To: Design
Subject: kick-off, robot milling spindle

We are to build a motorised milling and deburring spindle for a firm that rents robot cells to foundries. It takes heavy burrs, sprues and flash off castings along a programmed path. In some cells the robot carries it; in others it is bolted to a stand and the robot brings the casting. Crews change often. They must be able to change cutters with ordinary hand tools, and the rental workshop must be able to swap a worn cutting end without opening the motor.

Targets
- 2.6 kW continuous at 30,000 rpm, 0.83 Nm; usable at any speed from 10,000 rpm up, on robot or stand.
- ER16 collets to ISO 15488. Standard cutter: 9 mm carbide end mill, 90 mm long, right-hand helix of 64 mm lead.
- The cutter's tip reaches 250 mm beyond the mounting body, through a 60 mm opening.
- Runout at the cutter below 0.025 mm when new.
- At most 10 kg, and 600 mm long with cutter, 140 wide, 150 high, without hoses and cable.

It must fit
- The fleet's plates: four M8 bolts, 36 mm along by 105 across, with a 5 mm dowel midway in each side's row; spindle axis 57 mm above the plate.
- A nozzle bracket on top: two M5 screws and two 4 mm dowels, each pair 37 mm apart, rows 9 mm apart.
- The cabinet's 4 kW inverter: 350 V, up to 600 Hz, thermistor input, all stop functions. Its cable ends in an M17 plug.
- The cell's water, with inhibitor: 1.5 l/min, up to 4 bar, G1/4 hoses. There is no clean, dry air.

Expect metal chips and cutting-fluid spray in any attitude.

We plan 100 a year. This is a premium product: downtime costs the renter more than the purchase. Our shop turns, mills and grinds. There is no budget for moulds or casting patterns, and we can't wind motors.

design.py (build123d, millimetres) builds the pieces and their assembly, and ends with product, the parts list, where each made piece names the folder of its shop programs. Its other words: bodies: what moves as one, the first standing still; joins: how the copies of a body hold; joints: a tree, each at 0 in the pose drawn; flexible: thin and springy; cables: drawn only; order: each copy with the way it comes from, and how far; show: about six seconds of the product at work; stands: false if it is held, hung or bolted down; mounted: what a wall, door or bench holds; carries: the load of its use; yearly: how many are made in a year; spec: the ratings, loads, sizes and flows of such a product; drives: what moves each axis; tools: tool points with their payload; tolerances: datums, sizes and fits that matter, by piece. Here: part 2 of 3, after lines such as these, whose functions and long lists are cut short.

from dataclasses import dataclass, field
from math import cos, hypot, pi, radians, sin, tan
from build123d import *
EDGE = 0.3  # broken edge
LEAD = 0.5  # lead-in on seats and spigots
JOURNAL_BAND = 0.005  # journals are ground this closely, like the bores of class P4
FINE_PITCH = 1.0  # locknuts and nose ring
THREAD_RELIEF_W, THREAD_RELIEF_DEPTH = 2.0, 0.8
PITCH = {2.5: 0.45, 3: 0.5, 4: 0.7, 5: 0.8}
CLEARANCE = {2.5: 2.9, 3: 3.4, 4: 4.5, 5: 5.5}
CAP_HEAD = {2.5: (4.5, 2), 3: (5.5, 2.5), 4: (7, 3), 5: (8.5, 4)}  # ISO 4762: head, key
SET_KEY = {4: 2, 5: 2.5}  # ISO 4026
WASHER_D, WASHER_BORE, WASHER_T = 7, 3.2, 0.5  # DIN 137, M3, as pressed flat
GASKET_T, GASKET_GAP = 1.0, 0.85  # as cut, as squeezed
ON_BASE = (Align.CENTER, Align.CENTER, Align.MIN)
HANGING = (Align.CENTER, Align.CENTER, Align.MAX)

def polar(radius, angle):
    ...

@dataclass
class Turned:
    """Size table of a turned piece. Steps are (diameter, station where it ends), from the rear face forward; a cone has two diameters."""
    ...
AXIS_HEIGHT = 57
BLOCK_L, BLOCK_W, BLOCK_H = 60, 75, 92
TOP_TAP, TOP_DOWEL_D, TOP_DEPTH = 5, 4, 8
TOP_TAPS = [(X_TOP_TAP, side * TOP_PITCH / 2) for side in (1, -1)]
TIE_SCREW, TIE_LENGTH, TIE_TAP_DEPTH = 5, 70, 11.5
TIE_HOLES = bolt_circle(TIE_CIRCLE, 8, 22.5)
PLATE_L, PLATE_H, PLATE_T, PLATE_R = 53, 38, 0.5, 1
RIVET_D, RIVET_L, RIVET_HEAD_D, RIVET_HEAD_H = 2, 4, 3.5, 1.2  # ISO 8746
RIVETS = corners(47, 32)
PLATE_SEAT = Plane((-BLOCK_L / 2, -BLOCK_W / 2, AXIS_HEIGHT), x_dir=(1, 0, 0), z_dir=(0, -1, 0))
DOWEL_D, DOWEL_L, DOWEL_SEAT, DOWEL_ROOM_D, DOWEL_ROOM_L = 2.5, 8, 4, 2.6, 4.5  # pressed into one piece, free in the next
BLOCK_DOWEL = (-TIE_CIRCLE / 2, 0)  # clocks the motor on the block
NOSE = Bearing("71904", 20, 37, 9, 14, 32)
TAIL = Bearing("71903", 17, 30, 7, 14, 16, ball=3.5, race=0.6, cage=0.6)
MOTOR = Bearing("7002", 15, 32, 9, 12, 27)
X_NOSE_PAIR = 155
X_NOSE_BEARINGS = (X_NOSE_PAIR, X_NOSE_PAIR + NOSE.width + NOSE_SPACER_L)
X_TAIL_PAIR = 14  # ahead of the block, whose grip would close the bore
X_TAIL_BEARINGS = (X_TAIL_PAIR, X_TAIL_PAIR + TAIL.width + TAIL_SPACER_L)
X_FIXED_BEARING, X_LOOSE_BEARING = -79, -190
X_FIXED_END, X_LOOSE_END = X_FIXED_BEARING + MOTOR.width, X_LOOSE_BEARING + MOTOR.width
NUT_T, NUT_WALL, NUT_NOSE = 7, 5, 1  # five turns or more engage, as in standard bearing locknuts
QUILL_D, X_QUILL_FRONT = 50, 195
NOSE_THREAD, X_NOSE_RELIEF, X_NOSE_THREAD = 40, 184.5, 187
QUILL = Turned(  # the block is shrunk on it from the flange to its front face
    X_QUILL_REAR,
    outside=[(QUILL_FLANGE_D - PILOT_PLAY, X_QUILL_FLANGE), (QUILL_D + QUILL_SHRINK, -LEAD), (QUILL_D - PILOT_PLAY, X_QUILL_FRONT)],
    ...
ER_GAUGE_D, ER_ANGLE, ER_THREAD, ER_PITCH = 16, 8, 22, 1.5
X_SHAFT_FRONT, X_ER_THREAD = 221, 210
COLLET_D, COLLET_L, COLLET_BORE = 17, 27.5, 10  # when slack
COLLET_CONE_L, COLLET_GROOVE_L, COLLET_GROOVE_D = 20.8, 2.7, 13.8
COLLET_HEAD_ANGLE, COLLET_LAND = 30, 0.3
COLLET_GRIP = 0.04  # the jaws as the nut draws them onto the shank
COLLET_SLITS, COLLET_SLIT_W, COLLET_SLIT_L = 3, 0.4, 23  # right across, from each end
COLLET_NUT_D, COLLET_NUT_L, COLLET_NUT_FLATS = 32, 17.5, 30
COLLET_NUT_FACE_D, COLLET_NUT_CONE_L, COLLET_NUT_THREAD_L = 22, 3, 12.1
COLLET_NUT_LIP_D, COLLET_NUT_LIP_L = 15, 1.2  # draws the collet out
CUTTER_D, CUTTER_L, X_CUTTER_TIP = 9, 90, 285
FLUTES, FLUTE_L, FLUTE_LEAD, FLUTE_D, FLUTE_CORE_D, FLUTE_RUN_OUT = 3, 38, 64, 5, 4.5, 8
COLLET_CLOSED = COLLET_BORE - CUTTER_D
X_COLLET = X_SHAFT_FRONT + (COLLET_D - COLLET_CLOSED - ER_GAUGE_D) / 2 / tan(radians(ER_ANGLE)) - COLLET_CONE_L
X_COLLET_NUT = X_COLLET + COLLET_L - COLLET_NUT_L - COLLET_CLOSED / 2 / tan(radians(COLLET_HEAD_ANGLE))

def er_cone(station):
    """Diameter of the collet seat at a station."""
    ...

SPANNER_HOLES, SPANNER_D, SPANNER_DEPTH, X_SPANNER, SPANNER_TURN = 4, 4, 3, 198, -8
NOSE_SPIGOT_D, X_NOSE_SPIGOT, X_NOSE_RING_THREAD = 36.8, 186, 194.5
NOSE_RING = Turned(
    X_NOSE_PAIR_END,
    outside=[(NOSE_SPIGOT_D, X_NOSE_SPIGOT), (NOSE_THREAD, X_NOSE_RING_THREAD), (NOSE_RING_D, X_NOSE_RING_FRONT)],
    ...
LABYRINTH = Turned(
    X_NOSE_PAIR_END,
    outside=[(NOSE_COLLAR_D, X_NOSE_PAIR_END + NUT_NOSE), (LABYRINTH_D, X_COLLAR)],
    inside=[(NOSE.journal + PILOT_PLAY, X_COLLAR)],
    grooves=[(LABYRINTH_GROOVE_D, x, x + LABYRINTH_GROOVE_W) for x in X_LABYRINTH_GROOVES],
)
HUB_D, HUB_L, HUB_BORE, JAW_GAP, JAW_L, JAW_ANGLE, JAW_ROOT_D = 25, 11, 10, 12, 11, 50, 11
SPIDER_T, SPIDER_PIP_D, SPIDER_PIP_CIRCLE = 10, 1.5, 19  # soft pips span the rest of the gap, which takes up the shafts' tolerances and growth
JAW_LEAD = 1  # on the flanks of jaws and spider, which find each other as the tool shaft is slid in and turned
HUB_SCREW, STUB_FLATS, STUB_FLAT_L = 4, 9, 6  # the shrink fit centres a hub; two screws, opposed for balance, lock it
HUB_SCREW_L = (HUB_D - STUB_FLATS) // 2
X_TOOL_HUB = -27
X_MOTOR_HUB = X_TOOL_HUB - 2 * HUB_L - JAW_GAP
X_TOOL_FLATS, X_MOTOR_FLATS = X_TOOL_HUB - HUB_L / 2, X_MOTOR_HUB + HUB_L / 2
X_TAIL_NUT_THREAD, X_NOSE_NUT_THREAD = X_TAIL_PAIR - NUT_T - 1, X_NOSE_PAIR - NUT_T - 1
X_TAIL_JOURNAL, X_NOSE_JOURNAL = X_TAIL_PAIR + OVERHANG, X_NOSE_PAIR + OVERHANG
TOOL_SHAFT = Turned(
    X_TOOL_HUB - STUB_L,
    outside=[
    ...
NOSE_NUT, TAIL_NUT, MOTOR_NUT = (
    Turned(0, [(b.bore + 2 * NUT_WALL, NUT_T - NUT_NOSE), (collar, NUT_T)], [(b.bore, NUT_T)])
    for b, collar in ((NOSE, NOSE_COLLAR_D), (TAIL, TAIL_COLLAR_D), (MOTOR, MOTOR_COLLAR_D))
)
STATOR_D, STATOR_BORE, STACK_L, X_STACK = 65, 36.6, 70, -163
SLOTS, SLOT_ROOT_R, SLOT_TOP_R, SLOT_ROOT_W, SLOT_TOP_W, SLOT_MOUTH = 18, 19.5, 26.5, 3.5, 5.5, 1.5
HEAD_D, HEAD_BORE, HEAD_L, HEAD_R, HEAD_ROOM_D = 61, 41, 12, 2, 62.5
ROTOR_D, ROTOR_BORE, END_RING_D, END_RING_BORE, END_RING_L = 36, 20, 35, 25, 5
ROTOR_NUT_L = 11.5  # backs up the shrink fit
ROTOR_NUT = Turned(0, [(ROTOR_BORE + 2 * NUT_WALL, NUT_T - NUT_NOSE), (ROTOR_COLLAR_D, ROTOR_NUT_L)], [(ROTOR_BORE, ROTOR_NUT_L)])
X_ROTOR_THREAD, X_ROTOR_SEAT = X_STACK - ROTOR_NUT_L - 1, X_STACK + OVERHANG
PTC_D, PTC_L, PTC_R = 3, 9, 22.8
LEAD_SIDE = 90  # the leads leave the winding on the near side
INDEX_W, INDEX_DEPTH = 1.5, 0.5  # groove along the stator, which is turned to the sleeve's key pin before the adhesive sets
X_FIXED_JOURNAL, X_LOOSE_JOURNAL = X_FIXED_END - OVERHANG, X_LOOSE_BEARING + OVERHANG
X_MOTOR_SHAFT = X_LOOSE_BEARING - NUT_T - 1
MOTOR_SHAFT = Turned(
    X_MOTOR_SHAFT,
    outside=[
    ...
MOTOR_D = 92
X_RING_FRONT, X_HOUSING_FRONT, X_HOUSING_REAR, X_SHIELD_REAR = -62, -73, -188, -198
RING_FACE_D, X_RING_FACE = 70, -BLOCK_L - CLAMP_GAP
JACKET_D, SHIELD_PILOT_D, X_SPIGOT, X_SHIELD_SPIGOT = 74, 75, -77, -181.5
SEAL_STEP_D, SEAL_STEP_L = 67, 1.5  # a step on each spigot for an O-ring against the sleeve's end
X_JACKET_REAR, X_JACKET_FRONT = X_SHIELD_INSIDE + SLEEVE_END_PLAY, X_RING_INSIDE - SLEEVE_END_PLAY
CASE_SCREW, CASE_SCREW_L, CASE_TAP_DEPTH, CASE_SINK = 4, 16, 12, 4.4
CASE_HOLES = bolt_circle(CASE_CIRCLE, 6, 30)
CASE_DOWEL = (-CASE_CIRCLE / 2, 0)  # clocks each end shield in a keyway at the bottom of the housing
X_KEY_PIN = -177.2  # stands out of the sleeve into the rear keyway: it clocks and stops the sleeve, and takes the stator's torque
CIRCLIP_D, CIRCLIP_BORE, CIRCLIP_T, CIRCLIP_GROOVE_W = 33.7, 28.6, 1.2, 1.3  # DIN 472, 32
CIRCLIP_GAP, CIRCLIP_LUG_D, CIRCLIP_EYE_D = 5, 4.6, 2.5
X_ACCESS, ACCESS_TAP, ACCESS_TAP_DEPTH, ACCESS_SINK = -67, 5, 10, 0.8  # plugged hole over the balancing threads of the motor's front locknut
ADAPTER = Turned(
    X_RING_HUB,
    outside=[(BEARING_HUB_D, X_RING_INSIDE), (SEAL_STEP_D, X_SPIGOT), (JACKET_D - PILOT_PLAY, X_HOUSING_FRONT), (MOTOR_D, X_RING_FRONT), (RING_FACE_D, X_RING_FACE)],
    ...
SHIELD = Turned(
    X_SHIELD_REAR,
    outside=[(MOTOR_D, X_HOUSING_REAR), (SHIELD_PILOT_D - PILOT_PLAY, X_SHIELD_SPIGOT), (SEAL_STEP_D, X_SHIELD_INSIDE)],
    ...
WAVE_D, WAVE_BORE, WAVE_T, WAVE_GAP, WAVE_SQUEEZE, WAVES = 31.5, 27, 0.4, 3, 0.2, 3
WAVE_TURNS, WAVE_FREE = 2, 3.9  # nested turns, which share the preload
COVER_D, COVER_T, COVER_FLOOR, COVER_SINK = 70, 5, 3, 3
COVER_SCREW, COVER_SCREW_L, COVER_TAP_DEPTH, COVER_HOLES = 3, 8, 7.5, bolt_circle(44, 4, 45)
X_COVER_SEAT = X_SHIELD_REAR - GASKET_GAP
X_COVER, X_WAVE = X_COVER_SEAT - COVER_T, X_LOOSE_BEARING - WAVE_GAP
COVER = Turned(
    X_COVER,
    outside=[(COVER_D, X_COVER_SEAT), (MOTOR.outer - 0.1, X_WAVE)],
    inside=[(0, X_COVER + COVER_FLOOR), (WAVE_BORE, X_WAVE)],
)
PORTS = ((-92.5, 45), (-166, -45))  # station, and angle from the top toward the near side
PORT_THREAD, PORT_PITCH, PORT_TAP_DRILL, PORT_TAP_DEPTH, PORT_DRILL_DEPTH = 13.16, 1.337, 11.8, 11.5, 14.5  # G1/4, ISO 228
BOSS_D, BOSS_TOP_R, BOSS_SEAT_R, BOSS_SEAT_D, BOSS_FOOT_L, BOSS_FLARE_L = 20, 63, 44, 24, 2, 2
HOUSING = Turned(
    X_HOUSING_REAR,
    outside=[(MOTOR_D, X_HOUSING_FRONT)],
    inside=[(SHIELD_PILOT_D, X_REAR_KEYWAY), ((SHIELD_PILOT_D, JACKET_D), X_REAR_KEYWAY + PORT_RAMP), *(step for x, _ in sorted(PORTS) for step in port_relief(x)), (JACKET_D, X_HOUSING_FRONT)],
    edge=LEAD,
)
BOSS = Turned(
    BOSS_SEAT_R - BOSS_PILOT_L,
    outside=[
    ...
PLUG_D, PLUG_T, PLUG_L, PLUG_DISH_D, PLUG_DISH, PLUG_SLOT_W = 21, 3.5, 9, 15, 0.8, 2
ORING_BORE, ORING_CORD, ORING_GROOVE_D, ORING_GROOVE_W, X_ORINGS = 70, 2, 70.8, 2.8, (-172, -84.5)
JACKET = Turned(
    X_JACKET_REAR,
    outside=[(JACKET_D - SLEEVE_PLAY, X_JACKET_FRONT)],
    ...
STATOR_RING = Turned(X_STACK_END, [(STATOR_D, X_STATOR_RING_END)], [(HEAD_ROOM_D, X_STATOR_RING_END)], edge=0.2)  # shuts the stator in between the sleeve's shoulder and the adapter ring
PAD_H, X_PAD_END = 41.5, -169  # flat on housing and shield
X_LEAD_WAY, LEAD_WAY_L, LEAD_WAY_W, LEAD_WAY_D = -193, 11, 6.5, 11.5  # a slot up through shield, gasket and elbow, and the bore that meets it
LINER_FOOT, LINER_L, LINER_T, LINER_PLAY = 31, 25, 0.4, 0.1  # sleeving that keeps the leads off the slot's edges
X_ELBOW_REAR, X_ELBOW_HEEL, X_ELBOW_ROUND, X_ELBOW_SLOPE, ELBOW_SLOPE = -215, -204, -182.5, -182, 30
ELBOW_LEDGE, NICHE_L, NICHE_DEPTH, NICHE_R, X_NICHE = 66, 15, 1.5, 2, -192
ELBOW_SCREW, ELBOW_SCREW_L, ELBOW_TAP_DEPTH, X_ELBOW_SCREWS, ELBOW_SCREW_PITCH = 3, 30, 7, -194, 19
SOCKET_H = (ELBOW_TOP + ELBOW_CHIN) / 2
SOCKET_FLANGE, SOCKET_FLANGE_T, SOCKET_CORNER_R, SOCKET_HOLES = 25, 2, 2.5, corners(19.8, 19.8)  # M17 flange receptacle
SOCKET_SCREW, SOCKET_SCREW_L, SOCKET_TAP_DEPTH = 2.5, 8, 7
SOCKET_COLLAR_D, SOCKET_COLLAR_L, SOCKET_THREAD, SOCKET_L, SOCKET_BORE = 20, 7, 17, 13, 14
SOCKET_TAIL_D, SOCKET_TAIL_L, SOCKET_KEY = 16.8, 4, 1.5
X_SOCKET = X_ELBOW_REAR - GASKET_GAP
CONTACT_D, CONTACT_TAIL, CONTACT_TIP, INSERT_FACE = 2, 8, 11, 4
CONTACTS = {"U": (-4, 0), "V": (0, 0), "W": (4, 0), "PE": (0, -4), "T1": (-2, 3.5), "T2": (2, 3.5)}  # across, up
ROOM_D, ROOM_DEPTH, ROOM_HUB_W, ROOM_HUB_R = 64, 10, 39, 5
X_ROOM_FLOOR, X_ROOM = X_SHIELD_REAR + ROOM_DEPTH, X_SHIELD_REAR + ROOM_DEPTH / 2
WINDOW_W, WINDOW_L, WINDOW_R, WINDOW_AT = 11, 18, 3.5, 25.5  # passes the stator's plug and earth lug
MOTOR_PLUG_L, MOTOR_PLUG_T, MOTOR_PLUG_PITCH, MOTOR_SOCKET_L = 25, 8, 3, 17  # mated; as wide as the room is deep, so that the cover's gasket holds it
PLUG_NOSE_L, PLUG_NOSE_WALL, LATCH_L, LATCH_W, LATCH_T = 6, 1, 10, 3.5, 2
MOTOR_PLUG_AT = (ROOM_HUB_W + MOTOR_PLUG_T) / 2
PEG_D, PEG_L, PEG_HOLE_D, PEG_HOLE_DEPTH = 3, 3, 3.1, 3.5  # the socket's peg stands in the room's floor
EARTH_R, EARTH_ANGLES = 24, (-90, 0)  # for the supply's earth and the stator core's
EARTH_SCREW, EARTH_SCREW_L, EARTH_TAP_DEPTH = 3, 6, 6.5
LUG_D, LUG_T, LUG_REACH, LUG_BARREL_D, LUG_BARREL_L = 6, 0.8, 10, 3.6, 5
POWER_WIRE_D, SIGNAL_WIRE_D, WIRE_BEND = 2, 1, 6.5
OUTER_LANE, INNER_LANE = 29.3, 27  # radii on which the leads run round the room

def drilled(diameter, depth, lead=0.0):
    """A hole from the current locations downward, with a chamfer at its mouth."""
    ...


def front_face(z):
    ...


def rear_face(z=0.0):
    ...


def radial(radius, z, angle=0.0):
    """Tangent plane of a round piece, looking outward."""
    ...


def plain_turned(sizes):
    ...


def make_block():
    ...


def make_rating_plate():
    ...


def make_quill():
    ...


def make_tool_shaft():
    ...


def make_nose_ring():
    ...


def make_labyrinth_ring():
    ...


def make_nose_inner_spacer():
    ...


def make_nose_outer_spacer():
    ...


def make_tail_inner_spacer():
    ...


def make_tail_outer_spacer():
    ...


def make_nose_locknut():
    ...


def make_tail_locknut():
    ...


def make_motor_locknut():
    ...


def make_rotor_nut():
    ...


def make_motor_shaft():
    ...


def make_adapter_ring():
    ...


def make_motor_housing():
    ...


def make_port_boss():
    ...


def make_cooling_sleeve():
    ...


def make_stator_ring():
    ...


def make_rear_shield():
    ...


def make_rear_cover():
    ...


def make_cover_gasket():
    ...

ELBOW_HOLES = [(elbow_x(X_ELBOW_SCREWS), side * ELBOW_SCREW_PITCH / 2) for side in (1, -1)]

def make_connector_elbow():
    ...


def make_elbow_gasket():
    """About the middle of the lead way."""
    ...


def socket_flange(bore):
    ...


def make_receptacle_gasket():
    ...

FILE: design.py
# ================================================================ bought parts
def make_inner_ring(bearing):
    """With its balls and cage."""
    with BuildPart() as ring:
        revolve(Turned(0, [(bearing.inner_land, bearing.width)], [(bearing.bore, bearing.width)], leads={(bearing.inner_land, x): 0.1 for x in (0, bearing.width)}).section(), Axis.Z)
        with Locations(front_face(bearing.width / 2)):
            with PolarLocations(bearing.pitch / 2, bearing.balls, start_angle=5):
                Sphere(bearing.ball / 2)
        with BuildSketch(Plane.XZ):
            with Locations((bearing.pitch / 2, bearing.width / 2)):
                Rectangle(bearing.cage, bearing.ball + 2 * bearing.cage)
        revolve(axis=Axis.Z)
    return ring.part


def make_outer_ring(bearing):
    """With its two seals."""
    with BuildPart() as ring:
        revolve(Turned(0, [(bearing.outer, bearing.width)], [(bearing.outer_land, bearing.width)]).section(), Axis.Z)
        with Locations(front_face(bearing.width / 2)):
            Torus(bearing.pitch / 2, bearing.ball / 2 + 0.02, mode=Mode.SUBTRACT)
        with BuildSketch(front_face(bearing.seal_gap), front_face(bearing.width - bearing.seal_gap - bearing.seal)):
            Circle(bearing.outer_land / 2 + EDGE)
            Circle(bearing.inner_land / 2 + bearing.seal_gap, mode=Mode.SUBTRACT)
        extrude(amount=bearing.seal)
    return ring.part


def stator_slots():
    with BuildSketch() as slots:
        with PolarLocations(0, SLOTS):
            Polygon((SLOT_ROOT_R, -SLOT_ROOT_W / 2), (SLOT_TOP_R, -SLOT_TOP_W / 2), (SLOT_TOP_R, SLOT_TOP_W / 2), (SLOT_ROOT_R, SLOT_ROOT_W / 2), align=None)
    return slots.sketch


def make_stator():
    with BuildPart() as stator:
        revolve(Turned(0, [(STATOR_D, STACK_L)], [(STATOR_BORE, STACK_L)]).section(), Axis.Z)
        with BuildSketch():
            add(stator_slots())
            with PolarLocations(SLOT_ROOT_R, SLOTS):
                Rectangle(SLOT_ROOT_W, SLOT_MOUTH)
            with PolarLocations(STATOR_D / 2, 1, 180 - LEAD_SIDE):
                Rectangle(2 * INDEX_DEPTH, INDEX_W)
        extrude(amount=STACK_L, mode=Mode.SUBTRACT)
    return stator.part


def make_winding():
    with BuildPart() as winding:
        with BuildSketch(Plane.XZ):
            with Locations(*(((HEAD_D + HEAD_BORE) / 4, z) for z in (-HEAD_L / 2, STACK_L + HEAD_L / 2))):
                RectangleRounded((HEAD_D - HEAD_BORE) / 2, HEAD_L, HEAD_R)
        revolve(axis=Axis.Z)
        extrude(stator_slots(), STACK_L)
        with Locations(rear_face(-HEAD_L)):
            with Locations((PTC_R, 0)):
                drilled(PTC_D + 0.1, PTC_L)
    return winding.part


def make_rotor():
    with BuildPart() as rotor:
        revolve(Turned(0, [(ROTOR_D, STACK_L)], [(ROTOR_BORE, STACK_L)]).section(), Axis.Z)
        with BuildSketch(front_face(STACK_L), rear_face()):
            Circle(END_RING_D / 2)
            Circle(END_RING_BORE / 2, mode=Mode.SUBTRACT)
        extrude(amount=END_RING_L)
    return rotor.part


def jaw_sectors(count):
    with BuildSketch() as jaws:
        with PolarLocations(0, count, start_angle=90):
            Polygon((0, 0), polar(HUB_D, -JAW_ANGLE / 2), polar(HUB_D, JAW_ANGLE / 2), align=None)
        Circle(HUB_D / 2, mode=Mode.INTERSECT)
        Circle(JAW_ROOT_D / 2, mode=Mode.SUBTRACT)
    return jaws.sketch


def flank_edges(piece, z):
    """The straight, radial edges of jaws or spider at a height."""
    return piece.edges().filter_by(GeomType.LINE).filter_by_position(Axis.Z, z - 0.01, z + 0.01).filter_by(Plane.XY)


def make_coupling_hub():
    with BuildPart() as hub:
        revolve(Turned(0, [(HUB_D, HUB_L)], [(HUB_BORE, HUB_L)], leads={(HUB_D, HUB_L): 0}).section(), Axis.Z)
        extrude(Pos(0, 0, HUB_L) * jaw_sectors(2), JAW_L, dir=(0, 0, 1))
        chamfer(flank_edges(hub, HUB_L + JAW_L), JAW_LEAD)
        with Locations(radial(HUB_D / 2, HUB_L / 2)):
            drilled(HUB_SCREW, HUB_D)
    return hub.part


def make_coupling_spider():
    with BuildPart() as spider:
        with BuildSketch():
            Circle(HUB_D / 2 - LEAD)
            add(jaw_sectors(4), mode=Mode.SUBTRACT)
        extrude(amount=SPIDER_T / 2, both=True)
        chamfer(flank_edges(spider, SPIDER_T / 2) + flank_edges(spider, -SPIDER_T / 2), JAW_LEAD)
        with BuildSketch():
            with PolarLocations(SPIDER_PIP_CIRCLE / 2, 4, start_angle=45):
                Circle(SPIDER_PIP_D / 2)
        extrude(amount=JAW_GAP / 2, both=True)
    return spider.part


COLLET_HEAD_L = COLLET_L - COLLET_CONE_L - COLLET_GROOVE_L - COLLET_LAND
COLLET_HEAD = (COLLET_D, COLLET_D - 2 * COLLET_HEAD_L * tan(radians(COLLET_HEAD_ANGLE)))


def make_collet():
    """As it is closed on the cutter."""
    steps = [
        ((er_cone(X_COLLET), er_cone(X_COLLET + COLLET_CONE_L)), COLLET_CONE_L),
        (COLLET_GROOVE_D - COLLET_CLOSED, COLLET_CONE_L + COLLET_GROOVE_L),
        (COLLET_D - COLLET_CLOSED, COLLET_L - COLLET_HEAD_L),
        (tuple(d - COLLET_CLOSED for d in COLLET_HEAD), COLLET_L),
    ]
    with BuildPart() as collet:
        revolve(Turned(0, steps, [(CUTTER_D - COLLET_GRIP, COLLET_L)], edge=0).section(), Axis.Z)
        for face, first in ((front_face(COLLET_L), 0), (rear_face(), 90 / COLLET_SLITS)):
            with Locations(face):
                with PolarLocations(0, COLLET_SLITS, first, 180):
                    Box(2 * COLLET_D, COLLET_SLIT_W, COLLET_SLIT_L, align=HANGING, mode=Mode.SUBTRACT)
    return collet.part


def make_collet_nut():
    lip, cone = COLLET_NUT_THREAD_L + COLLET_NUT_LIP_L, COLLET_NUT_L - COLLET_HEAD_L
    outside = [(COLLET_NUT_D, COLLET_NUT_L - COLLET_NUT_CONE_L), ((COLLET_NUT_D, COLLET_NUT_FACE_D), COLLET_NUT_L)]
    inside = [(ER_THREAD, COLLET_NUT_THREAD_L), (COLLET_NUT_LIP_D, lip), (COLLET_D + LEAD, cone), (COLLET_HEAD, COLLET_NUT_L)]
    with BuildPart() as nut:
        revolve(Turned(0, outside, inside, leads={(COLLET_NUT_D, 0): 0.8, (COLLET_NUT_LIP_D, lip): 0}).section(), Axis.Z)
        with BuildSketch():
            RegularPolygon(COLLET_NUT_FLATS / 2, 6, major_radius=False)
        extrude(amount=COLLET_NUT_L, mode=Mode.INTERSECT)
    return nut.part


def make_end_mill():
    """Right-hand helix; each flute runs out into the shank."""
    start, length = CUTTER_L - FLUTE_L - FLUTE_RUN_OUT, FLUTE_L + FLUTE_RUN_OUT + 1
    with BuildSketch(front_face(start)) as gullet:
        with Locations(((FLUTE_CORE_D + FLUTE_D) / 2, 0)):
            Ellipse(FLUTE_D / 2, 0.75 * FLUTE_D)
    with BuildPart() as flute:
        add(Solid.extrude_linear_with_rotation(gullet.sketch.face(), (0, 0, start), (0, 0, length), 360 * length / FLUTE_LEAD))
        with Locations(front_face(start - 1)):
            Cone(CUTTER_D / 2 + 1, FLUTE_CORE_D / 2 - 1, FLUTE_RUN_OUT + 4, align=ON_BASE, mode=Mode.SUBTRACT)
    with BuildPart() as cutter:
        revolve(Turned(0, [(CUTTER_D, CUTTER_L)], edge=LEAD, leads={(CUTTER_D, CUTTER_L): 0}).section(), Axis.Z)
        with Locations(front_face(CUTTER_L)):  # dished end, which leaves the corners to cut
            Cone(0, CUTTER_D / 2 - 0.1, LEAD, align=HANGING, mode=Mode.SUBTRACT)
        with PolarLocations(0, FLUTES):
            add(flute.part, mode=Mode.SUBTRACT)
    return cutter.part


def make_circlip():
    lugs = [((CIRCLIP_BORE + 0.4) / 2 - 1, side * (CIRCLIP_GAP + CIRCLIP_LUG_D) / 2) for side in (1, -1)]
    with BuildPart() as clip:
        with BuildSketch():
            Circle(CIRCLIP_D / 2)
            Circle(CIRCLIP_BORE / 2, mode=Mode.SUBTRACT)
            with Locations(*lugs):
                Circle(CIRCLIP_LUG_D / 2)
                Circle(CIRCLIP_EYE_D / 2, mode=Mode.SUBTRACT)
            Rectangle(CIRCLIP_D, CIRCLIP_GAP + 0.4, align=(Align.MIN, Align.CENTER), mode=Mode.SUBTRACT)
        extrude(amount=CIRCLIP_T)
    return clip.part


def make_wave_spring():
    swing, count = (WAVE_GAP + WAVE_SQUEEZE - WAVE_TURNS * WAVE_T) / 2, 8 * WAVES
    rims = []
    for diameter in (WAVE_BORE, WAVE_D):
        with BuildLine() as rim:
            Spline(*((*polar(diameter / 2, 360 * k / count), swing * (1 - cos(radians(360 * WAVES * k / count)))) for k in range(count)), periodic=True)
        rims.append(rim.edge())
    with BuildPart() as spring:
        extrude(Face.make_surface_from_curves(*rims), WAVE_TURNS * WAVE_T, dir=(0, 0, 1))
    return spring.part


def make_o_ring():
    """Stretched to lie midway between its groove and the housing's bore."""
    with BuildPart() as ring:
        Torus((ORING_GROOVE_D + JACKET_D) / 4, ORING_CORD / 2)
    return ring.part


def make_end_o_ring():
    with BuildPart() as ring:
        Torus((SEAL_STEP_D + ORING_CORD) / 2, ORING_CORD / 2)
    return ring.part


def plug_nose():
    """One cut corner keys it."""
    with BuildSketch() as nose:
        Rectangle(ROOM_DEPTH - 2 * PLUG_NOSE_WALL, MOTOR_PLUG_T - 2 * PLUG_NOSE_WALL)
        chamfer(nose.vertices().sort_by(Axis((0, 0, 0), (1, 1, 0)))[-1], 2 * PLUG_NOSE_WALL)
    return nose.sketch


def make_motor_socket():
    """On the stator's leads; its mouth is at z = 0."""
    with BuildPart() as socket:
        Box(ROOM_DEPTH, MOTOR_PLUG_T, MOTOR_SOCKET_L, align=HANGING)
        extrude(plug_nose(), -PLUG_NOSE_L, mode=Mode.SUBTRACT)
        with Locations(radial(ROOM_DEPTH / 2, MOTOR_PLUG_L / 2 - MOTOR_SOCKET_L, 180)):
            Cylinder(PEG_D / 2, PEG_L, align=ON_BASE)
    return socket.part


def make_motor_plug():
    with BuildPart() as plug:
        Box(ROOM_DEPTH, MOTOR_PLUG_T, MOTOR_PLUG_L - MOTOR_SOCKET_L, align=ON_BASE)
        extrude(plug_nose(), -PLUG_NOSE_L)
        with Locations((0, -(MOTOR_PLUG_T + LATCH_T) / 2, 0)):
            Box(LATCH_W, LATCH_T, LATCH_L)
    return plug.part


def make_lead_sleeve():
    """As the slot flattens it."""
    with BuildPart() as sleeve:
        with BuildSketch():
            SlotOverall(LEAD_WAY_L - LINER_PLAY, LEAD_WAY_W - LINER_PLAY, rotation=90)
            offset(amount=-LINER_T, mode=Mode.SUBTRACT)
        extrude(amount=LINER_L)
    return sleeve.part


def make_port_plug():
    with BuildPart() as plug:
        revolve(Pos(0, 0, -PLUG_L) * Turned(-PLUG_L, [(PORT_THREAD, 0), (PLUG_D, PLUG_T)], edge=LEAD).section(), Axis.Z)
        with Locations(front_face(PLUG_T)):
            drilled(PLUG_DISH_D, PLUG_DISH, EDGE)
            Box(PLUG_DISH_D - 2, PLUG_SLOT_W, 2 * PLUG_DISH, rotation=(0, 0, 45), align=HANGING, mode=Mode.SUBTRACT)
    return plug.part


def socket_bore():
    with BuildSketch() as bore:
        Circle(SOCKET_BORE / 2)
        with Locations((0, SOCKET_BORE / 2)):
            Rectangle(SOCKET_KEY, SOCKET_KEY, mode=Mode.SUBTRACT)
    return bore.sketch


def make_receptacle():
    with BuildPart() as shell:
        steps = [(SOCKET_TAIL_D, 0), (SOCKET_COLLAR_D, SOCKET_COLLAR_L), (SOCKET_THREAD, SOCKET_L)]
        revolve(Pos(0, 0, -SOCKET_TAIL_L) * Turned(-SOCKET_TAIL_L, steps, edge=LEAD).section(), Axis.Z)
        extrude(socket_flange(SOCKET_BORE), SOCKET_FLANGE_T)
        extrude(socket_bore(), SOCKET_L, both=True, mode=Mode.SUBTRACT)
    return shell.part


def make_contact_insert():
    with BuildPart() as insert:
        extrude(socket_bore(), INSERT_FACE, both=True)
        with BuildSketch(front_face(-CONTACT_TAIL)):
            with Locations(*((-across, up) for across, up in CONTACTS.values())):
                Circle(CONTACT_D / 2)
        extrude(amount=CONTACT_TAIL + CONTACT_TIP)
    return insert.part


def make_earth_lug():
    with BuildPart() as lug:
        with BuildSketch():
            Circle(LUG_D / 2)
            Rectangle(LUG_BARREL_D - 1, LUG_REACH, align=(Align.CENTER, Align.MAX))
            Circle(CLEARANCE[EARTH_SCREW] / 2, mode=Mode.SUBTRACT)
        extrude(amount=LUG_T)
        with BuildSketch(Plane.XZ.offset(LUG_REACH)):
            with Locations((0, LUG_BARREL_D / 2 + 0.1)):
                Circle(LUG_BARREL_D / 2)
        extrude(amount=-LUG_BARREL_L)
    return lug.part


def make_spring_washer():
    return plain_turned(Turned(0, [(WASHER_D, WASHER_T)], [(WASHER_BORE, WASHER_T)], edge=0))


def make_pin(diameter, length):
    return plain_turned(Turned(0, [(diameter, length)]))


def make_drive_rivet():
    with BuildPart() as rivet:
        Cylinder(RIVET_HEAD_D / 2, RIVET_HEAD_H, align=ON_BASE)
        fillet(rivet.edges().sort_by(Axis.Z)[-1], RIVET_HEAD_H - 0.1)
        Cylinder(RIVET_D / 2, RIVET_L, align=HANGING)
    return rivet.part


def make_cap_screw(size, length):
    head, key = CAP_HEAD[size]
    with BuildPart() as screw:
        steps = Turned(-length, [(size, 0), (head, size)], leads={(size, -length): 0.12 * size, (head, 0): 0, (head, size): 0.09 * size})
        revolve(Pos(0, 0, -length) * steps.section(), Axis.Z)
        with BuildSketch(front_face(size)):
            RegularPolygon(key / 2, 6, major_radius=False)
        extrude(amount=-0.55 * size, mode=Mode.SUBTRACT)
    return screw.part


def make_set_screw(size, length):
    with BuildPart() as screw:
        revolve(Pos(0, 0, -length) * Turned(-length, [(size, 0)], edge=0, leads={(size, -length): 0.12 * size}).section(), Axis.Z)
        with BuildSketch():
            RegularPolygon(SET_KEY[size] / 2, 6, major_radius=False)
        extrude(amount=-0.5 * size, mode=Mode.SUBTRACT)
    return screw.part


# ================================================================ places
def at(station, turn=0.0):
    """On the spindle axis, Z toward the cutter, X upward."""
    return Plane((station, 0, AXIS_HEIGHT), x_dir=(0, 0, 1), z_dir=(1, 0, 0)).location * Rot(0, 0, turn)


def back(station, turn=0.0):
    """The same, Z toward the motor."""
    return at(station, turn) * Rot(180, 0, 0)


def outward(station, radius, angle=0.0):
    """Beside the axis, Z pointing away from it."""
    return at(station) * radial(radius, 0, angle).location


def spot(station, across, up):
    return [station, across, AXIS_HEIGHT + up]


SOCKET_PLACE = Plane(spot(X_SOCKET, 0, SOCKET_H), x_dir=(0, -1, 0), z_dir=(-1, 0, 0)).location
MOTOR_PLUG_PLACE = Plane(spot(X_ROOM, MOTOR_SOCKET_L - MOTOR_PLUG_L / 2, -MOTOR_PLUG_AT), x_dir=(-1, 0, 0), z_dir=(0, 1, 0)).location
EARTH_PLACES = [back(X_ROOM_FLOOR, angle) * Pos(EARTH_R, 0) for angle in EARTH_ANGLES]
GASKET_SINK = (GASKET_T - GASKET_GAP) / 2
BLANK_L, BLANK_SINK = 6, 0.5  # set screws that close the spare holes

if __name__ == "__main__":
    nose_inner, nose_outer = make_inner_ring(NOSE), make_outer_ring(NOSE)
    tail_inner, tail_outer = make_inner_ring(TAIL), make_outer_ring(TAIL)
    motor_inner, motor_outer = make_inner_ring(MOTOR), make_outer_ring(MOTOR)
    motor_nut, hub, boss, plug = make_motor_locknut(), make_coupling_hub(), make_port_boss(), make_port_plug()
    o_ring, end_o_ring, rivet = make_o_ring(), make_end_o_ring(), make_drive_rivet()
    tie_screw = make_cap_screw(TIE_SCREW, TIE_LENGTH)
    case_screw = make_cap_screw(CASE_SCREW, CASE_SCREW_L)
    cover_screw = make_cap_screw(COVER_SCREW, COVER_SCREW_L)
    elbow_screw = make_cap_screw(ELBOW_SCREW, ELBOW_SCREW_L)
    socket_screw = make_cap_screw(SOCKET_SCREW, SOCKET_SCREW_L)
    hub_screw = make_set_screw(HUB_SCREW, HUB_SCREW_L)
    blank = make_set_screw(TOP_TAP, BLANK_L)
    dowel = make_pin(DOWEL_D, DOWEL_L)
    lug, washer, earth_screw = make_earth_lug(), make_spring_washer(), make_cap_screw(EARTH_SCREW, EARTH_SCREW_L)
    elbow_place = Pos(spot(X_ELBOW_ROUND, 0, 0))

    assembly = Compound(children=[
        Location() * make_block(),  # Block-1
        PLATE_SEAT.location * make_rating_plate(),  # Rating plate-1
        *[PLATE_SEAT.location * Pos(*p, PLATE_T) * rivet for p in RIVETS],  # Drive rivet
        *[Pos(*p, BLOCK_H - BLANK_SINK) * blank for p in TOP_TAPS],  # Blanking screw
        *[at(0) * Pos(*p) * tie_screw for p in TIE_HOLES],  # Tie screw
        at(QUILL.rear) * make_quill(),  # Quill-1
        at(NOSE_RING.rear, SPANNER_TURN) * make_nose_ring(),  # Nose ring-1
        *[at(x) * nose_outer for x in X_NOSE_BEARINGS],  # Nose bearing outer ring
        *[at(x) * nose_inner for x in X_NOSE_BEARINGS],  # Nose bearing inner ring
        at(X_NOSE_PAIR + NOSE.width) * make_nose_outer_spacer(),  # Nose outer spacer-1
        at(X_NOSE_PAIR + NOSE.width) * make_nose_inner_spacer(),  # Nose inner spacer-1
        at(X_NOSE_PAIR - NUT_T) * make_nose_locknut(),  # Nose locknut-1
        at(LABYRINTH.rear) * make_labyrinth_ring(),  # Labyrinth ring-1
        at(TOOL_SHAFT.rear) * make_tool_shaft(),  # Tool shaft-1
        at(X_COLLET) * make_collet(),  # Collet-1
        at(X_COLLET_NUT) * make_collet_nut(),  # Collet nut-1
        at(X_CUTTER_TIP - CUTTER_L) * make_end_mill(),  # End mill-1
        *[at(x) * tail_outer for x in X_TAIL_BEARINGS],  # Tail bearing outer ring
        *[at(x) * tail_inner for x in X_TAIL_BEARINGS],  # Tail bearing inner ring
        at(X_TAIL_PAIR + TAIL.width) * make_tail_outer_spacer(),  # Tail outer spacer-1
        at(X_TAIL_PAIR + TAIL.width) * make_tail_inner_spacer(),  # Tail inner spacer-1
        at(X_TAIL_PAIR - NUT_T) * make_tail_locknut(),  # Tail locknut-1
        back(X_TOOL_HUB) * hub,  # Coupling hub-1
        at(X_MOTOR_HUB, 90) * hub,  # Coupling hub-2
        at(X_MOTOR_HUB + HUB_L + JAW_GAP / 2) * make_coupling_spider(),  # Coupling spider-1
        *[outward(X_TOOL_FLATS, HUB_D / 2, angle) * hub_screw for angle in (0, 180)],  # Hub screw
        *[outward(X_MOTOR_FLATS, HUB_D / 2, angle) * hub_screw for angle in (90, 270)],  # Hub screw
        at(ADAPTER.rear) * make_adapter_ring(),  # Adapter ring-1
        outward(X_ACCESS, MOTOR_D / 2 - 4 * BLANK_SINK) * blank,  # Blanking screw-3
        outward(X_KEY_PIN, JACKET_D / 2 - DOWEL_SEAT, 180) * dowel,  # Dowel-1
        back(X_HOUSING_FRONT + DOWEL_SEAT) * Pos(*CASE_DOWEL) * dowel,  # Dowel-2
        at(X_RING_FACE - DOWEL_SEAT) * Pos(*BLOCK_DOWEL) * dowel,  # Dowel-3
        at(X_HOUSING_REAR - DOWEL_SEAT) * Pos(*CASE_DOWEL) * dowel,  # Dowel-4

        *[at(X_RING_FRONT - CASE_SINK) * Pos(*p) * case_screw for p in CASE_HOLES],  # Case screw
        *[back(X_SHIELD_REAR + CASE_SINK) * Pos(*p) * case_screw for p in CASE_HOLES],  # Case screw
        at(MOTOR_SHAFT.rear, 90) * make_motor_shaft(),  # Motor shaft-1
        at(X_STACK) * make_rotor(),  # Rotor-1
        at(X_STACK - ROTOR_NUT_L) * make_rotor_nut(),  # Rotor nut-1
        *[at(x) * motor_outer for x in (X_FIXED_BEARING, X_LOOSE_BEARING)],  # Motor bearing outer ring
        *[at(x) * motor_inner for x in (X_FIXED_BEARING, X_LOOSE_BEARING)],  # Motor bearing inner ring
        back(X_FIXED_END + NUT_T) * motor_nut,  # Motor locknut-1
        at(X_LOOSE_BEARING - NUT_T) * motor_nut,  # Motor locknut-2
        at(X_FIXED_BEARING - CIRCLIP_T) * make_circlip(),  # Circlip-1
        at(HOUSING.rear) * make_motor_housing(),  # Motor housing-1
        *[outward(x, BOSS.rear, angle) * boss for x, angle in PORTS],  # Port boss
        *[outward(x, BOSS_TOP_R, angle) * plug for x, angle in PORTS],  # Port plug
        at(JACKET.rear) * make_cooling_sleeve(),  # Cooling sleeve-1
        *[at(x) * o_ring for x in X_ORINGS],  # Jacket O-ring
        *[at(x) * end_o_ring for x in ((X_SHIELD_SPIGOT + X_JACKET_REAR) / 2, (X_SPIGOT + X_JACKET_FRONT) / 2)],  # End O-ring
        at(X_STACK, LEAD_SIDE) * make_stator(),  # Stator-1
        at(X_STACK, LEAD_SIDE) * make_winding(),  # Stator winding-1
        at(X_STACK - HEAD_L, LEAD_SIDE) * Pos(PTC_R, 0) * make_pin(PTC_D, PTC_L),  # Thermistor-1
        at(STATOR_RING.rear) * make_stator_ring(),  # Stator ring-1
        at(SHIELD.rear) * make_rear_shield(),  # Rear shield-1
        *[place * lug for place in EARTH_PLACES],  # Earth lug
        *[place * Pos(0, 0, LUG_T) * washer for place in EARTH_PLACES],  # Earth washer
        *[place * Pos(0, 0, LUG_T + WASHER_T) * earth_screw for place in EARTH_PLACES],  # Earth screw
        MOTOR_PLUG_PLACE * make_motor_socket(),  # Motor socket-1
        MOTOR_PLUG_PLACE * make_motor_plug(),  # Motor plug-1
        at(X_WAVE - WAVE_SQUEEZE / 2) * make_wave_spring(),  # Wave spring-1
        at(X_COVER_SEAT - GASKET_SINK) * make_cover_gasket(),  # Cover gasket-1
        at(COVER.rear) * make_rear_cover(),  # Rear cover-1
        *[back(X_COVER + COVER_SINK) * Pos(*p) * cover_screw for p in COVER_HOLES],  # Cover screw
        Pos(spot(X_LEAD_WAY, 0, LINER_FOOT)) * make_lead_sleeve(),  # Lead sleeve-1
        Pos(spot(X_LEAD_WAY, 0, PAD_H - GASKET_SINK)) * make_elbow_gasket(),  # Elbow gasket-1
        elbow_place * make_connector_elbow(),  # Connector elbow-1
        *[elbow_place * Pos(*p, ELBOW_LEDGE) * elbow_screw for p in ELBOW_HOLES],  # Elbow screw
        SOCKET_PLACE * Pos(0, 0, -GASKET_GAP - GASKET_SINK) * make_receptacle_gasket(),  # Receptacle gasket-1
        SOCKET_PLACE * make_receptacle(),  # Receptacle-1
        SOCKET_PLACE * make_contact_insert(),  # Contact insert-1
        *[SOCKET_PLACE * Pos(*p, SOCKET_FLANGE_T) * socket_screw for p in SOCKET_HOLES],  # Receptacle screw
    ])

# ================================================================ product
FRONT, REAR, UP, DOWN, NEAR, FAR = [1, 0, 0], [-1, 0, 0], [0, 0, 1], [0, 0, -1], [0, -1, 0], [0, 1, 0]
POWER_W, TOP_RPM, TORQUE_NM = 2600, 30000, 0.83
CUT_N = 2000 * TORQUE_NM / CUTTER_D  # at the cutter's edge, at full torque
PULL_N = CUT_N * pi * CUTTER_D / FLUTE_LEAD  # its helix draws it into the work


def copies(name, last, first=1):
    return [f"{name}-{k}" for k in range(first, last + 1)]


def rings(name, k):
    return [f"{name} bearing outer ring-{k}", f"{name} bearing inner ring-{k}"]


def put(names, way, travel):
    return {"put": [names] if isinstance(names, str) else names, "from": way, "travel": travel}


def made(name, material, finish, **more):
    return {name: {"folder": name.lower().replace(" ", "_"), "material": material, "finish": finish, **more}}


def thread(sizes, male, diameter, start, end, pitch=FINE_PITCH):
    return {"male": male, "d": diameter, "pitch": pitch, "from": [0, 0, sizes.z(start)], "to": [0, 0, sizes.z(end)]}


def journals(sizes, *seats):
    """Each seat is a bearing and the station of its rear face."""
    return {"features": [{"at": [b.journal / 2, 0, sizes.z(x + b.width / 2)], "size": [-JOURNAL_BAND, 0]} for b, x in seats]}


def locked(names, into):
    return [[name, into, "glue"] for name in names]


def bearing_pieces(name, b):
    unit = f"hybrid angular contact ball bearing {b.series} C P4, light preload, sealed, {b.bore}x{b.outer}x{b.width}"
    return {f"{name} bearing {ring} ring": {"bought": unit, "material": "bearing steel 100Cr6", "finish": "steel", "grams": b.grams / 2} for ring in ("outer", "inner")}


def port_way(angle):
    up, near = polar(1, angle)
    return [0, -near, up]


def port_mouth(station, angle):
    up, near = polar(BOSS_TOP_R - PORT_TAP_DEPTH, angle)
    return spot(station, -near, up)


def wire(d, colour, points):
    return {"d": d, "finish": f"{colour} plastic", "through": [["frame", p, way] for p, way in points]}


def lane(station, radius, *angles):
    """Points round the terminal room, heading from the first angle toward the last."""
    sense = 1 if angles[-1] > angles[0] else -1
    return [(spot(station, -polar(radius, a)[1], polar(radius, a)[0]), [0, -polar(sense, a)[0], -polar(sense, a)[1]]) for a in angles]


def from_receptacle(pole, radius):
    """From a contact through the elbow and down the slot, to where it turns into its lane."""
    across, up = CONTACTS[pole]
    x, y, z = X_LEAD_WAY + (up + 0.5) / 2, 0.6 * across, SOCKET_H + 1 + up / 2
    return [
        (spot(X_SOCKET + CONTACT_TAIL, across, SOCKET_H + up), FRONT),
        (spot(x - WIRE_BEND, y, z), FRONT),
        (spot(x, y, z - WIRE_BEND), DOWN),
        (spot(x, y, radius + WIRE_BEND - 1), DOWN),
    ]


def from_winding(station, radius, up, way):
    """From the winding head through the window, and round a bend into the room."""
    return [(spot(X_HEAD, -radius, up), REAR), (spot(station + WIRE_BEND, -radius, up), REAR), (spot(station, -radius, up + way[2] * WIRE_BEND), way)]


def pole_leads(pole, colour, outer, column, up):
    """A pole's two leads, which meet in the plug: outer or inner row, column from the middle toward the stator, and height in the window."""
    d, radius, start, row = (POWER_WIRE_D, OUTER_LANE, WINDOW_AT + 1, 1) if outer else (SIGNAL_WIRE_D, INNER_LANE, PTC_R, -1)
    x, z = X_ROOM + column * MOTOR_PLUG_PITCH, -MOTOR_PLUG_AT - row * MOTOR_PLUG_PITCH / 2
    return [
        wire(d, colour, [*from_receptacle(pole, radius), *lane(x, radius, -45, -75, -105, -135), (spot(x, MOTOR_PLUG_L / 2, z), NEAR)]),
        wire(d, colour, [*from_winding(x, start, up, DOWN), lane(x, radius, 135, 180)[0], (spot(x, -MOTOR_PLUG_L / 2, z), FAR)]),
    ]


ALU, STAINLESS, CASE_STEEL, TOUGH_STEEL, BALL_STEEL = "aluminium 6061-T6", "stainless steel 303", "case-hardening steel 16MnCr5", "alloy steel 42CrMo4", "bearing steel 100Cr6"
ANODISED, GLOSS_BLACK = "#2c2d2e anodised", "#101012 paint"
MOTOR_UNIT = "frameless spindle motor 65x70, two-pole three-phase cage type, 350 V 6.5 A 510 Hz 2.6 kW, potted, with PTC thermistor 130 C and earth lead"
COUPLING_UNIT = "backlash-free jaw coupling size 12, 25x34, bores 10, 5 N m, balanced for 38000 rpm"
SOCKET_UNIT = "M17 flange receptacle, 3 + PE + 2 poles, keyed, 630 V 14 A"
X_HEAD = X_STACK - HEAD_L
X_LUG_BARREL = X_ROOM_FLOOR - LUG_BARREL_D / 2
PLUG_UNIT = "keyed latching wire-to-wire connector with locating peg, 6 poles, pitch 3, 600 V 12 A"

product = {
    "name": "Motorised milling and deburring spindle",
    "yearly": 100,
    "pieces": {
        **made("Block", ALU, ANODISED),
        **made("Rating plate", "aluminium 5052-H32", "aluminium"),
        **made("Quill", CASE_STEEL, "steel", threads=[thread(QUILL, False, NOSE_THREAD, X_NOSE_THREAD, X_QUILL_FRONT)]),
        **made("Nose ring", STAINLESS, "stainless steel", threads=[thread(NOSE_RING, True, NOSE_THREAD, X_NOSE_SPIGOT, X_NOSE_RING_THREAD)]),
        **made("Tool shaft", TOUGH_STEEL, "steel", threads=[
            thread(TOOL_SHAFT, True, TAIL.bore, X_TAIL_NUT_THREAD, X_TAIL_JOURNAL - THREAD_RELIEF_W),
            thread(TOOL_SHAFT, True, NOSE.bore, X_NOSE_NUT_THREAD, X_NOSE_JOURNAL - THREAD_RELIEF_W),
            thread(TOOL_SHAFT, True, ER_THREAD, X_ER_THREAD, X_SHAFT_FRONT, ER_PITCH),
        ]),
        **made("Labyrinth ring", STAINLESS, "stainless steel"),
        **made("Nose inner spacer", BALL_STEEL, "steel"),
        **made("Nose outer spacer", BALL_STEEL, "steel"),
        **made("Tail inner spacer", BALL_STEEL, "steel"),
        **made("Tail outer spacer", BALL_STEEL, "steel"),
        **made("Nose locknut", TOUGH_STEEL, "blackened steel", threads=[thread(NOSE_NUT, False, NOSE.bore, 0, NUT_T)]),
        **made("Tail locknut", TOUGH_STEEL, "blackened steel", threads=[thread(TAIL_NUT, False, TAIL.bore, 0, NUT_T)]),
        **made("Motor locknut", TOUGH_STEEL, "blackened steel", threads=[thread(MOTOR_NUT, False, MOTOR.bore, 0, NUT_T)]),
        **made("Rotor nut", TOUGH_STEEL, "blackened steel", threads=[thread(ROTOR_NUT, False, ROTOR_BORE, 0, ROTOR_NUT_L)]),
        **made("Motor shaft", TOUGH_STEEL, "steel", threads=[
            thread(MOTOR_SHAFT, True, MOTOR.bore, X_MOTOR_SHAFT, X_LOOSE_JOURNAL - THREAD_RELIEF_W),
            thread(MOTOR_SHAFT, True, ROTOR_BORE, X_ROTOR_THREAD, X_ROTOR_SEAT - THREAD_RELIEF_W),
            thread(MOTOR_SHAFT, True, MOTOR.bore, X_FIXED_JOURNAL + THREAD_RELIEF_W, X_MOTOR_HUB),
        ]),
        **made("Adapter ring", STAINLESS, "stainless steel"),
        **made("Motor housing", ALU, GLOSS_BLACK),
        **made("Port boss", ALU, GLOSS_BLACK),
        **made("Cooling sleeve", ALU, "aluminium"),
        **made("Stator ring", ALU, "aluminium"),
        **made("Rear shield", "steel C45", GLOSS_BLACK),
        **made("Rear cover", ALU, ANODISED),
        **made("Connector elbow", ALU, ANODISED),
        **made("Receptacle gasket", "rubber NBR", "black rubber"),
        **made("Elbow gasket", "rubber NBR", "black rubber"),
        **made("Cover gasket", "rubber NBR", "black rubber"),
        **bearing_pieces("Nose", NOSE),
        **bearing_pieces("Tail", TAIL),
        **bearing_pieces("Motor", MOTOR),
        "Stator": {"bought": MOTOR_UNIT, "material": "electrical steel M270-35A", "finish": "steel", "grams": 870},
        "Stator winding": {"bought": MOTOR_UNIT, "material": "copper", "finish": "copper", "grams": 430},
        "Rotor": {"bought": MOTOR_UNIT, "material": "electrical steel M270-35A", "finish": "steel", "grams": 360},
        "Thermistor": {"bought": MOTOR_UNIT, "finish": "blue plastic"},
        "Coupling hub": {"bought": COUPLING_UNIT, "material": "aluminium 7075-T6", "finish": "aluminium", "grams": 15, "threads": [
            {"male": False, "d": HUB_SCREW, "pitch": PITCH[HUB_SCREW], "from": [side * HUB_D / 2, 0, HUB_L / 2], "to": [side * HUB_BORE / 2, 0, HUB_L / 2]} for side in (1, -1)
        ]},
        "Coupling spider": {"bought": "jaw coupling spider size 12, 98 Shore A", "material": "TPU", "finish": "red plastic", "grams": 3},
        "Collet": {"bought": "ER16 spring collet 10-9, ISO 15488", "material": "spring steel", "finish": "steel", "grams": 14},  # 17 across when slack, 16 as it is closed here
        "Collet nut": {"bought": "ER16 collet nut M22x1.5, 32 x 17.5, balanced", "material": TOUGH_STEEL, "finish": "blackened steel", "grams": 55, "threads": [
            {"male": False, "d": ER_THREAD, "pitch": ER_PITCH, "from": [0, 0, 0], "to": [0, 0, COLLET_NUT_THREAD_L]}
        ]},
        "End mill": {"bought": "solid carbide end mill 9 x 90, shank 9, three flutes", "finish": "steel"},
        "Circlip": {"bought": "circlip for bores DIN 472 32x1.2", "material": "spring steel", "finish": "blackened steel", "grams": 2, "flexible": True},
        "Wave spring": {"bought": f"nested bearing preload wave spring {WAVE_D}x{WAVE_BORE}, {WAVE_TURNS} turns of {WAVE_T}, {WAVES} waves, free height {WAVE_FREE}, 80 N at {WAVE_GAP}", "material": "spring steel", "finish": "steel", "flexible": True},
        "Jacket O-ring": {"bought": f"ORING {ORING_BORE}x{ORING_CORD}", "material": "rubber NBR"},
        "End O-ring": {"bought": f"ORING {SEAL_STEP_D}x{ORING_CORD}", "material": "rubber NBR"},
        "Port plug": {"bought": "threaded shipping plug G1/4", "material": "HDPE", "finish": "#f0e61e plastic", "grams": 2, "threads": [
            {"male": True, "d": PORT_THREAD, "pitch": PORT_PITCH, "from": [0, 0, 0], "to": [0, 0, -PLUG_L]}
        ]},
        "Receptacle": {"bought": SOCKET_UNIT, "material": "brass C360", "finish": "nickel", "grams": 20},
        "Contact insert": {"bought": SOCKET_UNIT, "material": "PBT-GF30 V0", "finish": "grey plastic", "grams": 5},
        "Motor socket": {"bought": PLUG_UNIT, "material": "PBT-GF30 V0", "finish": "black plastic", "grams": 2},
        "Motor plug": {"bought": PLUG_UNIT, "material": "PBT-GF30 V0", "finish": "black plastic", "grams": 2},
        "Lead sleeve": {"bought": f"silicone insulating sleeving 8.5x{LINER_T}, {LINER_L} long", "material": "silicone", "finish": "black rubber"},
        "Earth lug": {"bought": "ring cable lug M3 1.5 mm2, DIN 46234", "material": "copper", "finish": "tin"},
        "Drive rivet": {"bought": "round head grooved pin ISO 8746 2x4", "material": "stainless steel 304", "finish": "steel"},
        "Dowel": {"bought": f"ISO2338 {DOWEL_D}x{DOWEL_L}"},
        "Tie screw": {"bought": f"ISO4762 M{TIE_SCREW}x{TIE_LENGTH}", "finish": "blackened steel"},
        "Case screw": {"bought": f"ISO4762 M{CASE_SCREW}x{CASE_SCREW_L}", "finish": "blackened steel"},
        "Cover screw": {"bought": f"ISO4762 M{COVER_SCREW}x{COVER_SCREW_L}", "finish": "blackened steel"},
        "Elbow screw": {"bought": f"ISO4762 M{ELBOW_SCREW}x{ELBOW_SCREW_L}", "finish": "blackened steel"},
        "Earth screw": {"bought": f"ISO4762 M{EARTH_SCREW}x{EARTH_SCREW_L}"},
        "Earth washer": {"bought": f"DIN137 M{EARTH_SCREW}"},
        "Receptacle screw": {"bought": f"ISO4762 M{SOCKET_SCREW}x{SOCKET_SCREW_L}", "finish": "zinc steel"},
        "Hub screw": {"bought": f"ISO4026 M{HUB_SCREW}x{HUB_SCREW_L}"},
        "Blanking screw": {"bought": f"ISO4026 M{TOP_TAP}x{BLANK_L}", "finish": "zinc steel"},
    },
    "bodies": {
        "frame": ["Block-1"],  # the floating outer rings creep by hundredths as the shafts warm
        "spindle": [  # two shafts, which the coupling's spider joins elastically, and balls and cages, which run at under half speed
            "Tool shaft-1", "Labyrinth ring-1", "Nose inner spacer-1", "Tail inner spacer-1", "Nose locknut-1", "Tail locknut-1",
            *copies("Nose bearing inner ring", 2), *copies("Tail bearing inner ring", 2), *copies("Motor bearing inner ring", 2),
            "Collet-1", "Collet nut-1", "End mill-1", *copies("Coupling hub", 2), "Coupling spider-1", *copies("Hub screw", 4),
            "Motor shaft-1", "Rotor-1", "Rotor nut-1", *copies("Motor locknut", 2),
        ],
    },
    "joins": [
        *[[name, "Motor housing-1", "weld"] for name in copies("Port boss", 2)],  # TIG fillet all round
        ["Quill-1", "Block-1", "press"],  # shrunk; it puts the quill's first bending resonance near 690 Hz, over the 500 of top speed
        ["Stator-1", "Cooling sleeve-1", "glue"],  # heat-conducting epoxy; the stator runs hotter than the sleeve, which presses the bond
        ["Stator ring-1", "Cooling sleeve-1", "glue"],
        ["Lead sleeve-1", "Rear shield-1", "glue"],  # silicone
        ["Coupling hub-1", "Tool shaft-1", "press"],  # shrunk
        ["Coupling hub-2", "Motor shaft-1", "press"],  # shrunk
        ["Rotor-1", "Motor shaft-1", "press"],  # shrunk
        *[[name, "Tool shaft-1", "press"] for name in copies("Nose bearing inner ring", 2) + copies("Tail bearing inner ring", 2)],
        *[[name, "Motor shaft-1", "press"] for name in copies("Motor bearing inner ring", 2)],
        ["Dowel-1", "Cooling sleeve-1", "press"],
        *[[name, "Adapter ring-1", "press"] for name in copies("Dowel", 3, 2)],
        ["Dowel-4", "Rear shield-1", "press"],
        *[[name, "Block-1", "press"] for name in copies("Drive rivet", 4)],
        ["Circlip-1", "Adapter ring-1", "snap"],
        ["Collet-1", "Collet nut-1", "snap"],
        ["Collet-1", "End mill-1", "clamp"],  # the nut, at 30 N m, drives the slit collet into its cone: it holds the shank with some 4 kN and 20 N m
        *locked(["Nose locknut-1", "Tail locknut-1"], "Tool shaft-1"),  # 15 N m
        *locked([*copies("Motor locknut", 2), "Rotor nut-1"], "Motor shaft-1"),  # 10 N m
        *locked(copies("Hub screw", 2), "Coupling hub-1"),
        *locked(copies("Hub screw", 4, 3), "Coupling hub-2"),
        *locked(["Nose ring-1"], "Quill-1"),
        *locked([*copies("Tie screw", len(TIE_HOLES)), "Blanking screw-3"], "Adapter ring-1"),  # tie screws 3.5 N m, which the block's shoulder bears
        *locked(copies("Case screw", 12), "Motor housing-1"),  # 1.5 N m, as the metal is soft beside the welds
        *locked(copies("Cover screw", 4) + copies("Elbow screw", 2), "Rear shield-1"),  # 0.5 N m, which squeezes the gaskets
        *locked(copies("Receptacle screw", 4), "Connector elbow-1"),  # 0.2 N m, which squeezes the gasket
        *locked(copies("Blanking screw", 2), "Block-1"),
    ],
    "tolerances": {
        "Tool shaft": journals(TOOL_SHAFT, (NOSE, X_NOSE_PAIR), (TAIL, X_TAIL_PAIR)),
        "Motor shaft": journals(MOTOR_SHAFT, (MOTOR, X_FIXED_BEARING), (MOTOR, X_LOOSE_BEARING)),
    },
    "joints": [{"name": "spindle", "type": "hinge", "on": "frame", "moves": "spindle", "at": spot(X_NOSE_PAIR, 0, 0), "axis": FRONT}],
    "drives": [{"joint": "spindle", "by": ["Stator-1", "Rotor-1"], "rated": TORQUE_NM, "peak": TORQUE_NM, "speed": 6 * TOP_RPM, "brake": False}],
    "tools": [{"on": "End mill-1", "at": spot(X_CUTTER_TIP, 0, 0), "payload_kg": 0.1}],  # it carries only its cutter
    # Supply: one three-phase rail, 0 to 350 V, 0 to 510 Hz with the slip, 6.5 A, from a 4 kW inverter behind 16 A fuses in the cell's cabinet; its cable ends at the receptacle.
    # Motor: contacts U, V, W (14 A), three PTFE leads of AWG 16 to the plug (12 A) in the terminal room, and three from its socket to the rear winding head, which is wound in star.
    # Earth: contact PE and an unbroken lead of 1.5 mm2 to a lug in the terminal room; a second lead and lug earth the stator core. Each lug has its own screw and spring washer.
    #   Bare, masked faces and screws carry the earth on to cover, elbow, receptacle, housing, adapter ring, quill and block.
    # Thermistor: contacts T1, T2 and two leads of 0.25 mm2 through the same plug, read at 2.5 V by the inverter's PTC input, which trips the drive.
    # Slack: the receptacle's leads run half round the room, so the plug lifts 50 out of it, and once it is parted the receptacle draws 40 out of the elbow.
    # Stop: the cell's button and door brake the motor by the inverter, then open its safe torque off. The spindle has no brake, encoder or board. The door's lock and its delay relay are supplied loose.
    "cables": [
        *pole_leads("U", "brown", True, -1, 1.5),
        *pole_leads("V", "black", True, 0, -0.5),
        *pole_leads("W", "grey", True, 1, -2.5),
        *pole_leads("T1", "blue", False, -1, 0.6),
        *pole_leads("T2", "blue", False, 0, -0.6),
        wire(POWER_WIRE_D, "green", [*from_receptacle("PE", INNER_LANE), lane(X_LUG_BARREL, INNER_LANE, -45, -90)[0], (spot(X_LUG_BARREL, EARTH_R, LUG_REACH), DOWN)]),
        wire(POWER_WIRE_D, "green", [*from_winding(X_LUG_BARREL, WINDOW_AT, 4, UP), lane(X_LUG_BARREL, INNER_LANE, 45, 0)[0], (spot(X_LUG_BARREL, -LUG_REACH, EARTH_R), FAR)]),
    ],
    "order": [
        {"group": "housing", "steps": [
            {"put": ["Motor housing-1"]},
            *[put(f"Port boss-{k}", port_way(angle), 20) for k, (_, angle) in enumerate(PORTS, 1)],  # then faced, bored, tapped and painted
        ]},
        {"group": "stator", "steps": [
            {"put": ["Cooling sleeve-1"]},
            put("Dowel-1", DOWN, 10),
            put(["Stator-1", "Stator winding-1", "Thermistor-1"], FRONT, 110),  # with its index groove to that pin
            put("Stator ring-1", FRONT, 25),
            put("Jacket O-ring-1", FRONT, 100),
            put("Jacket O-ring-2", FRONT, 20),
        ]},
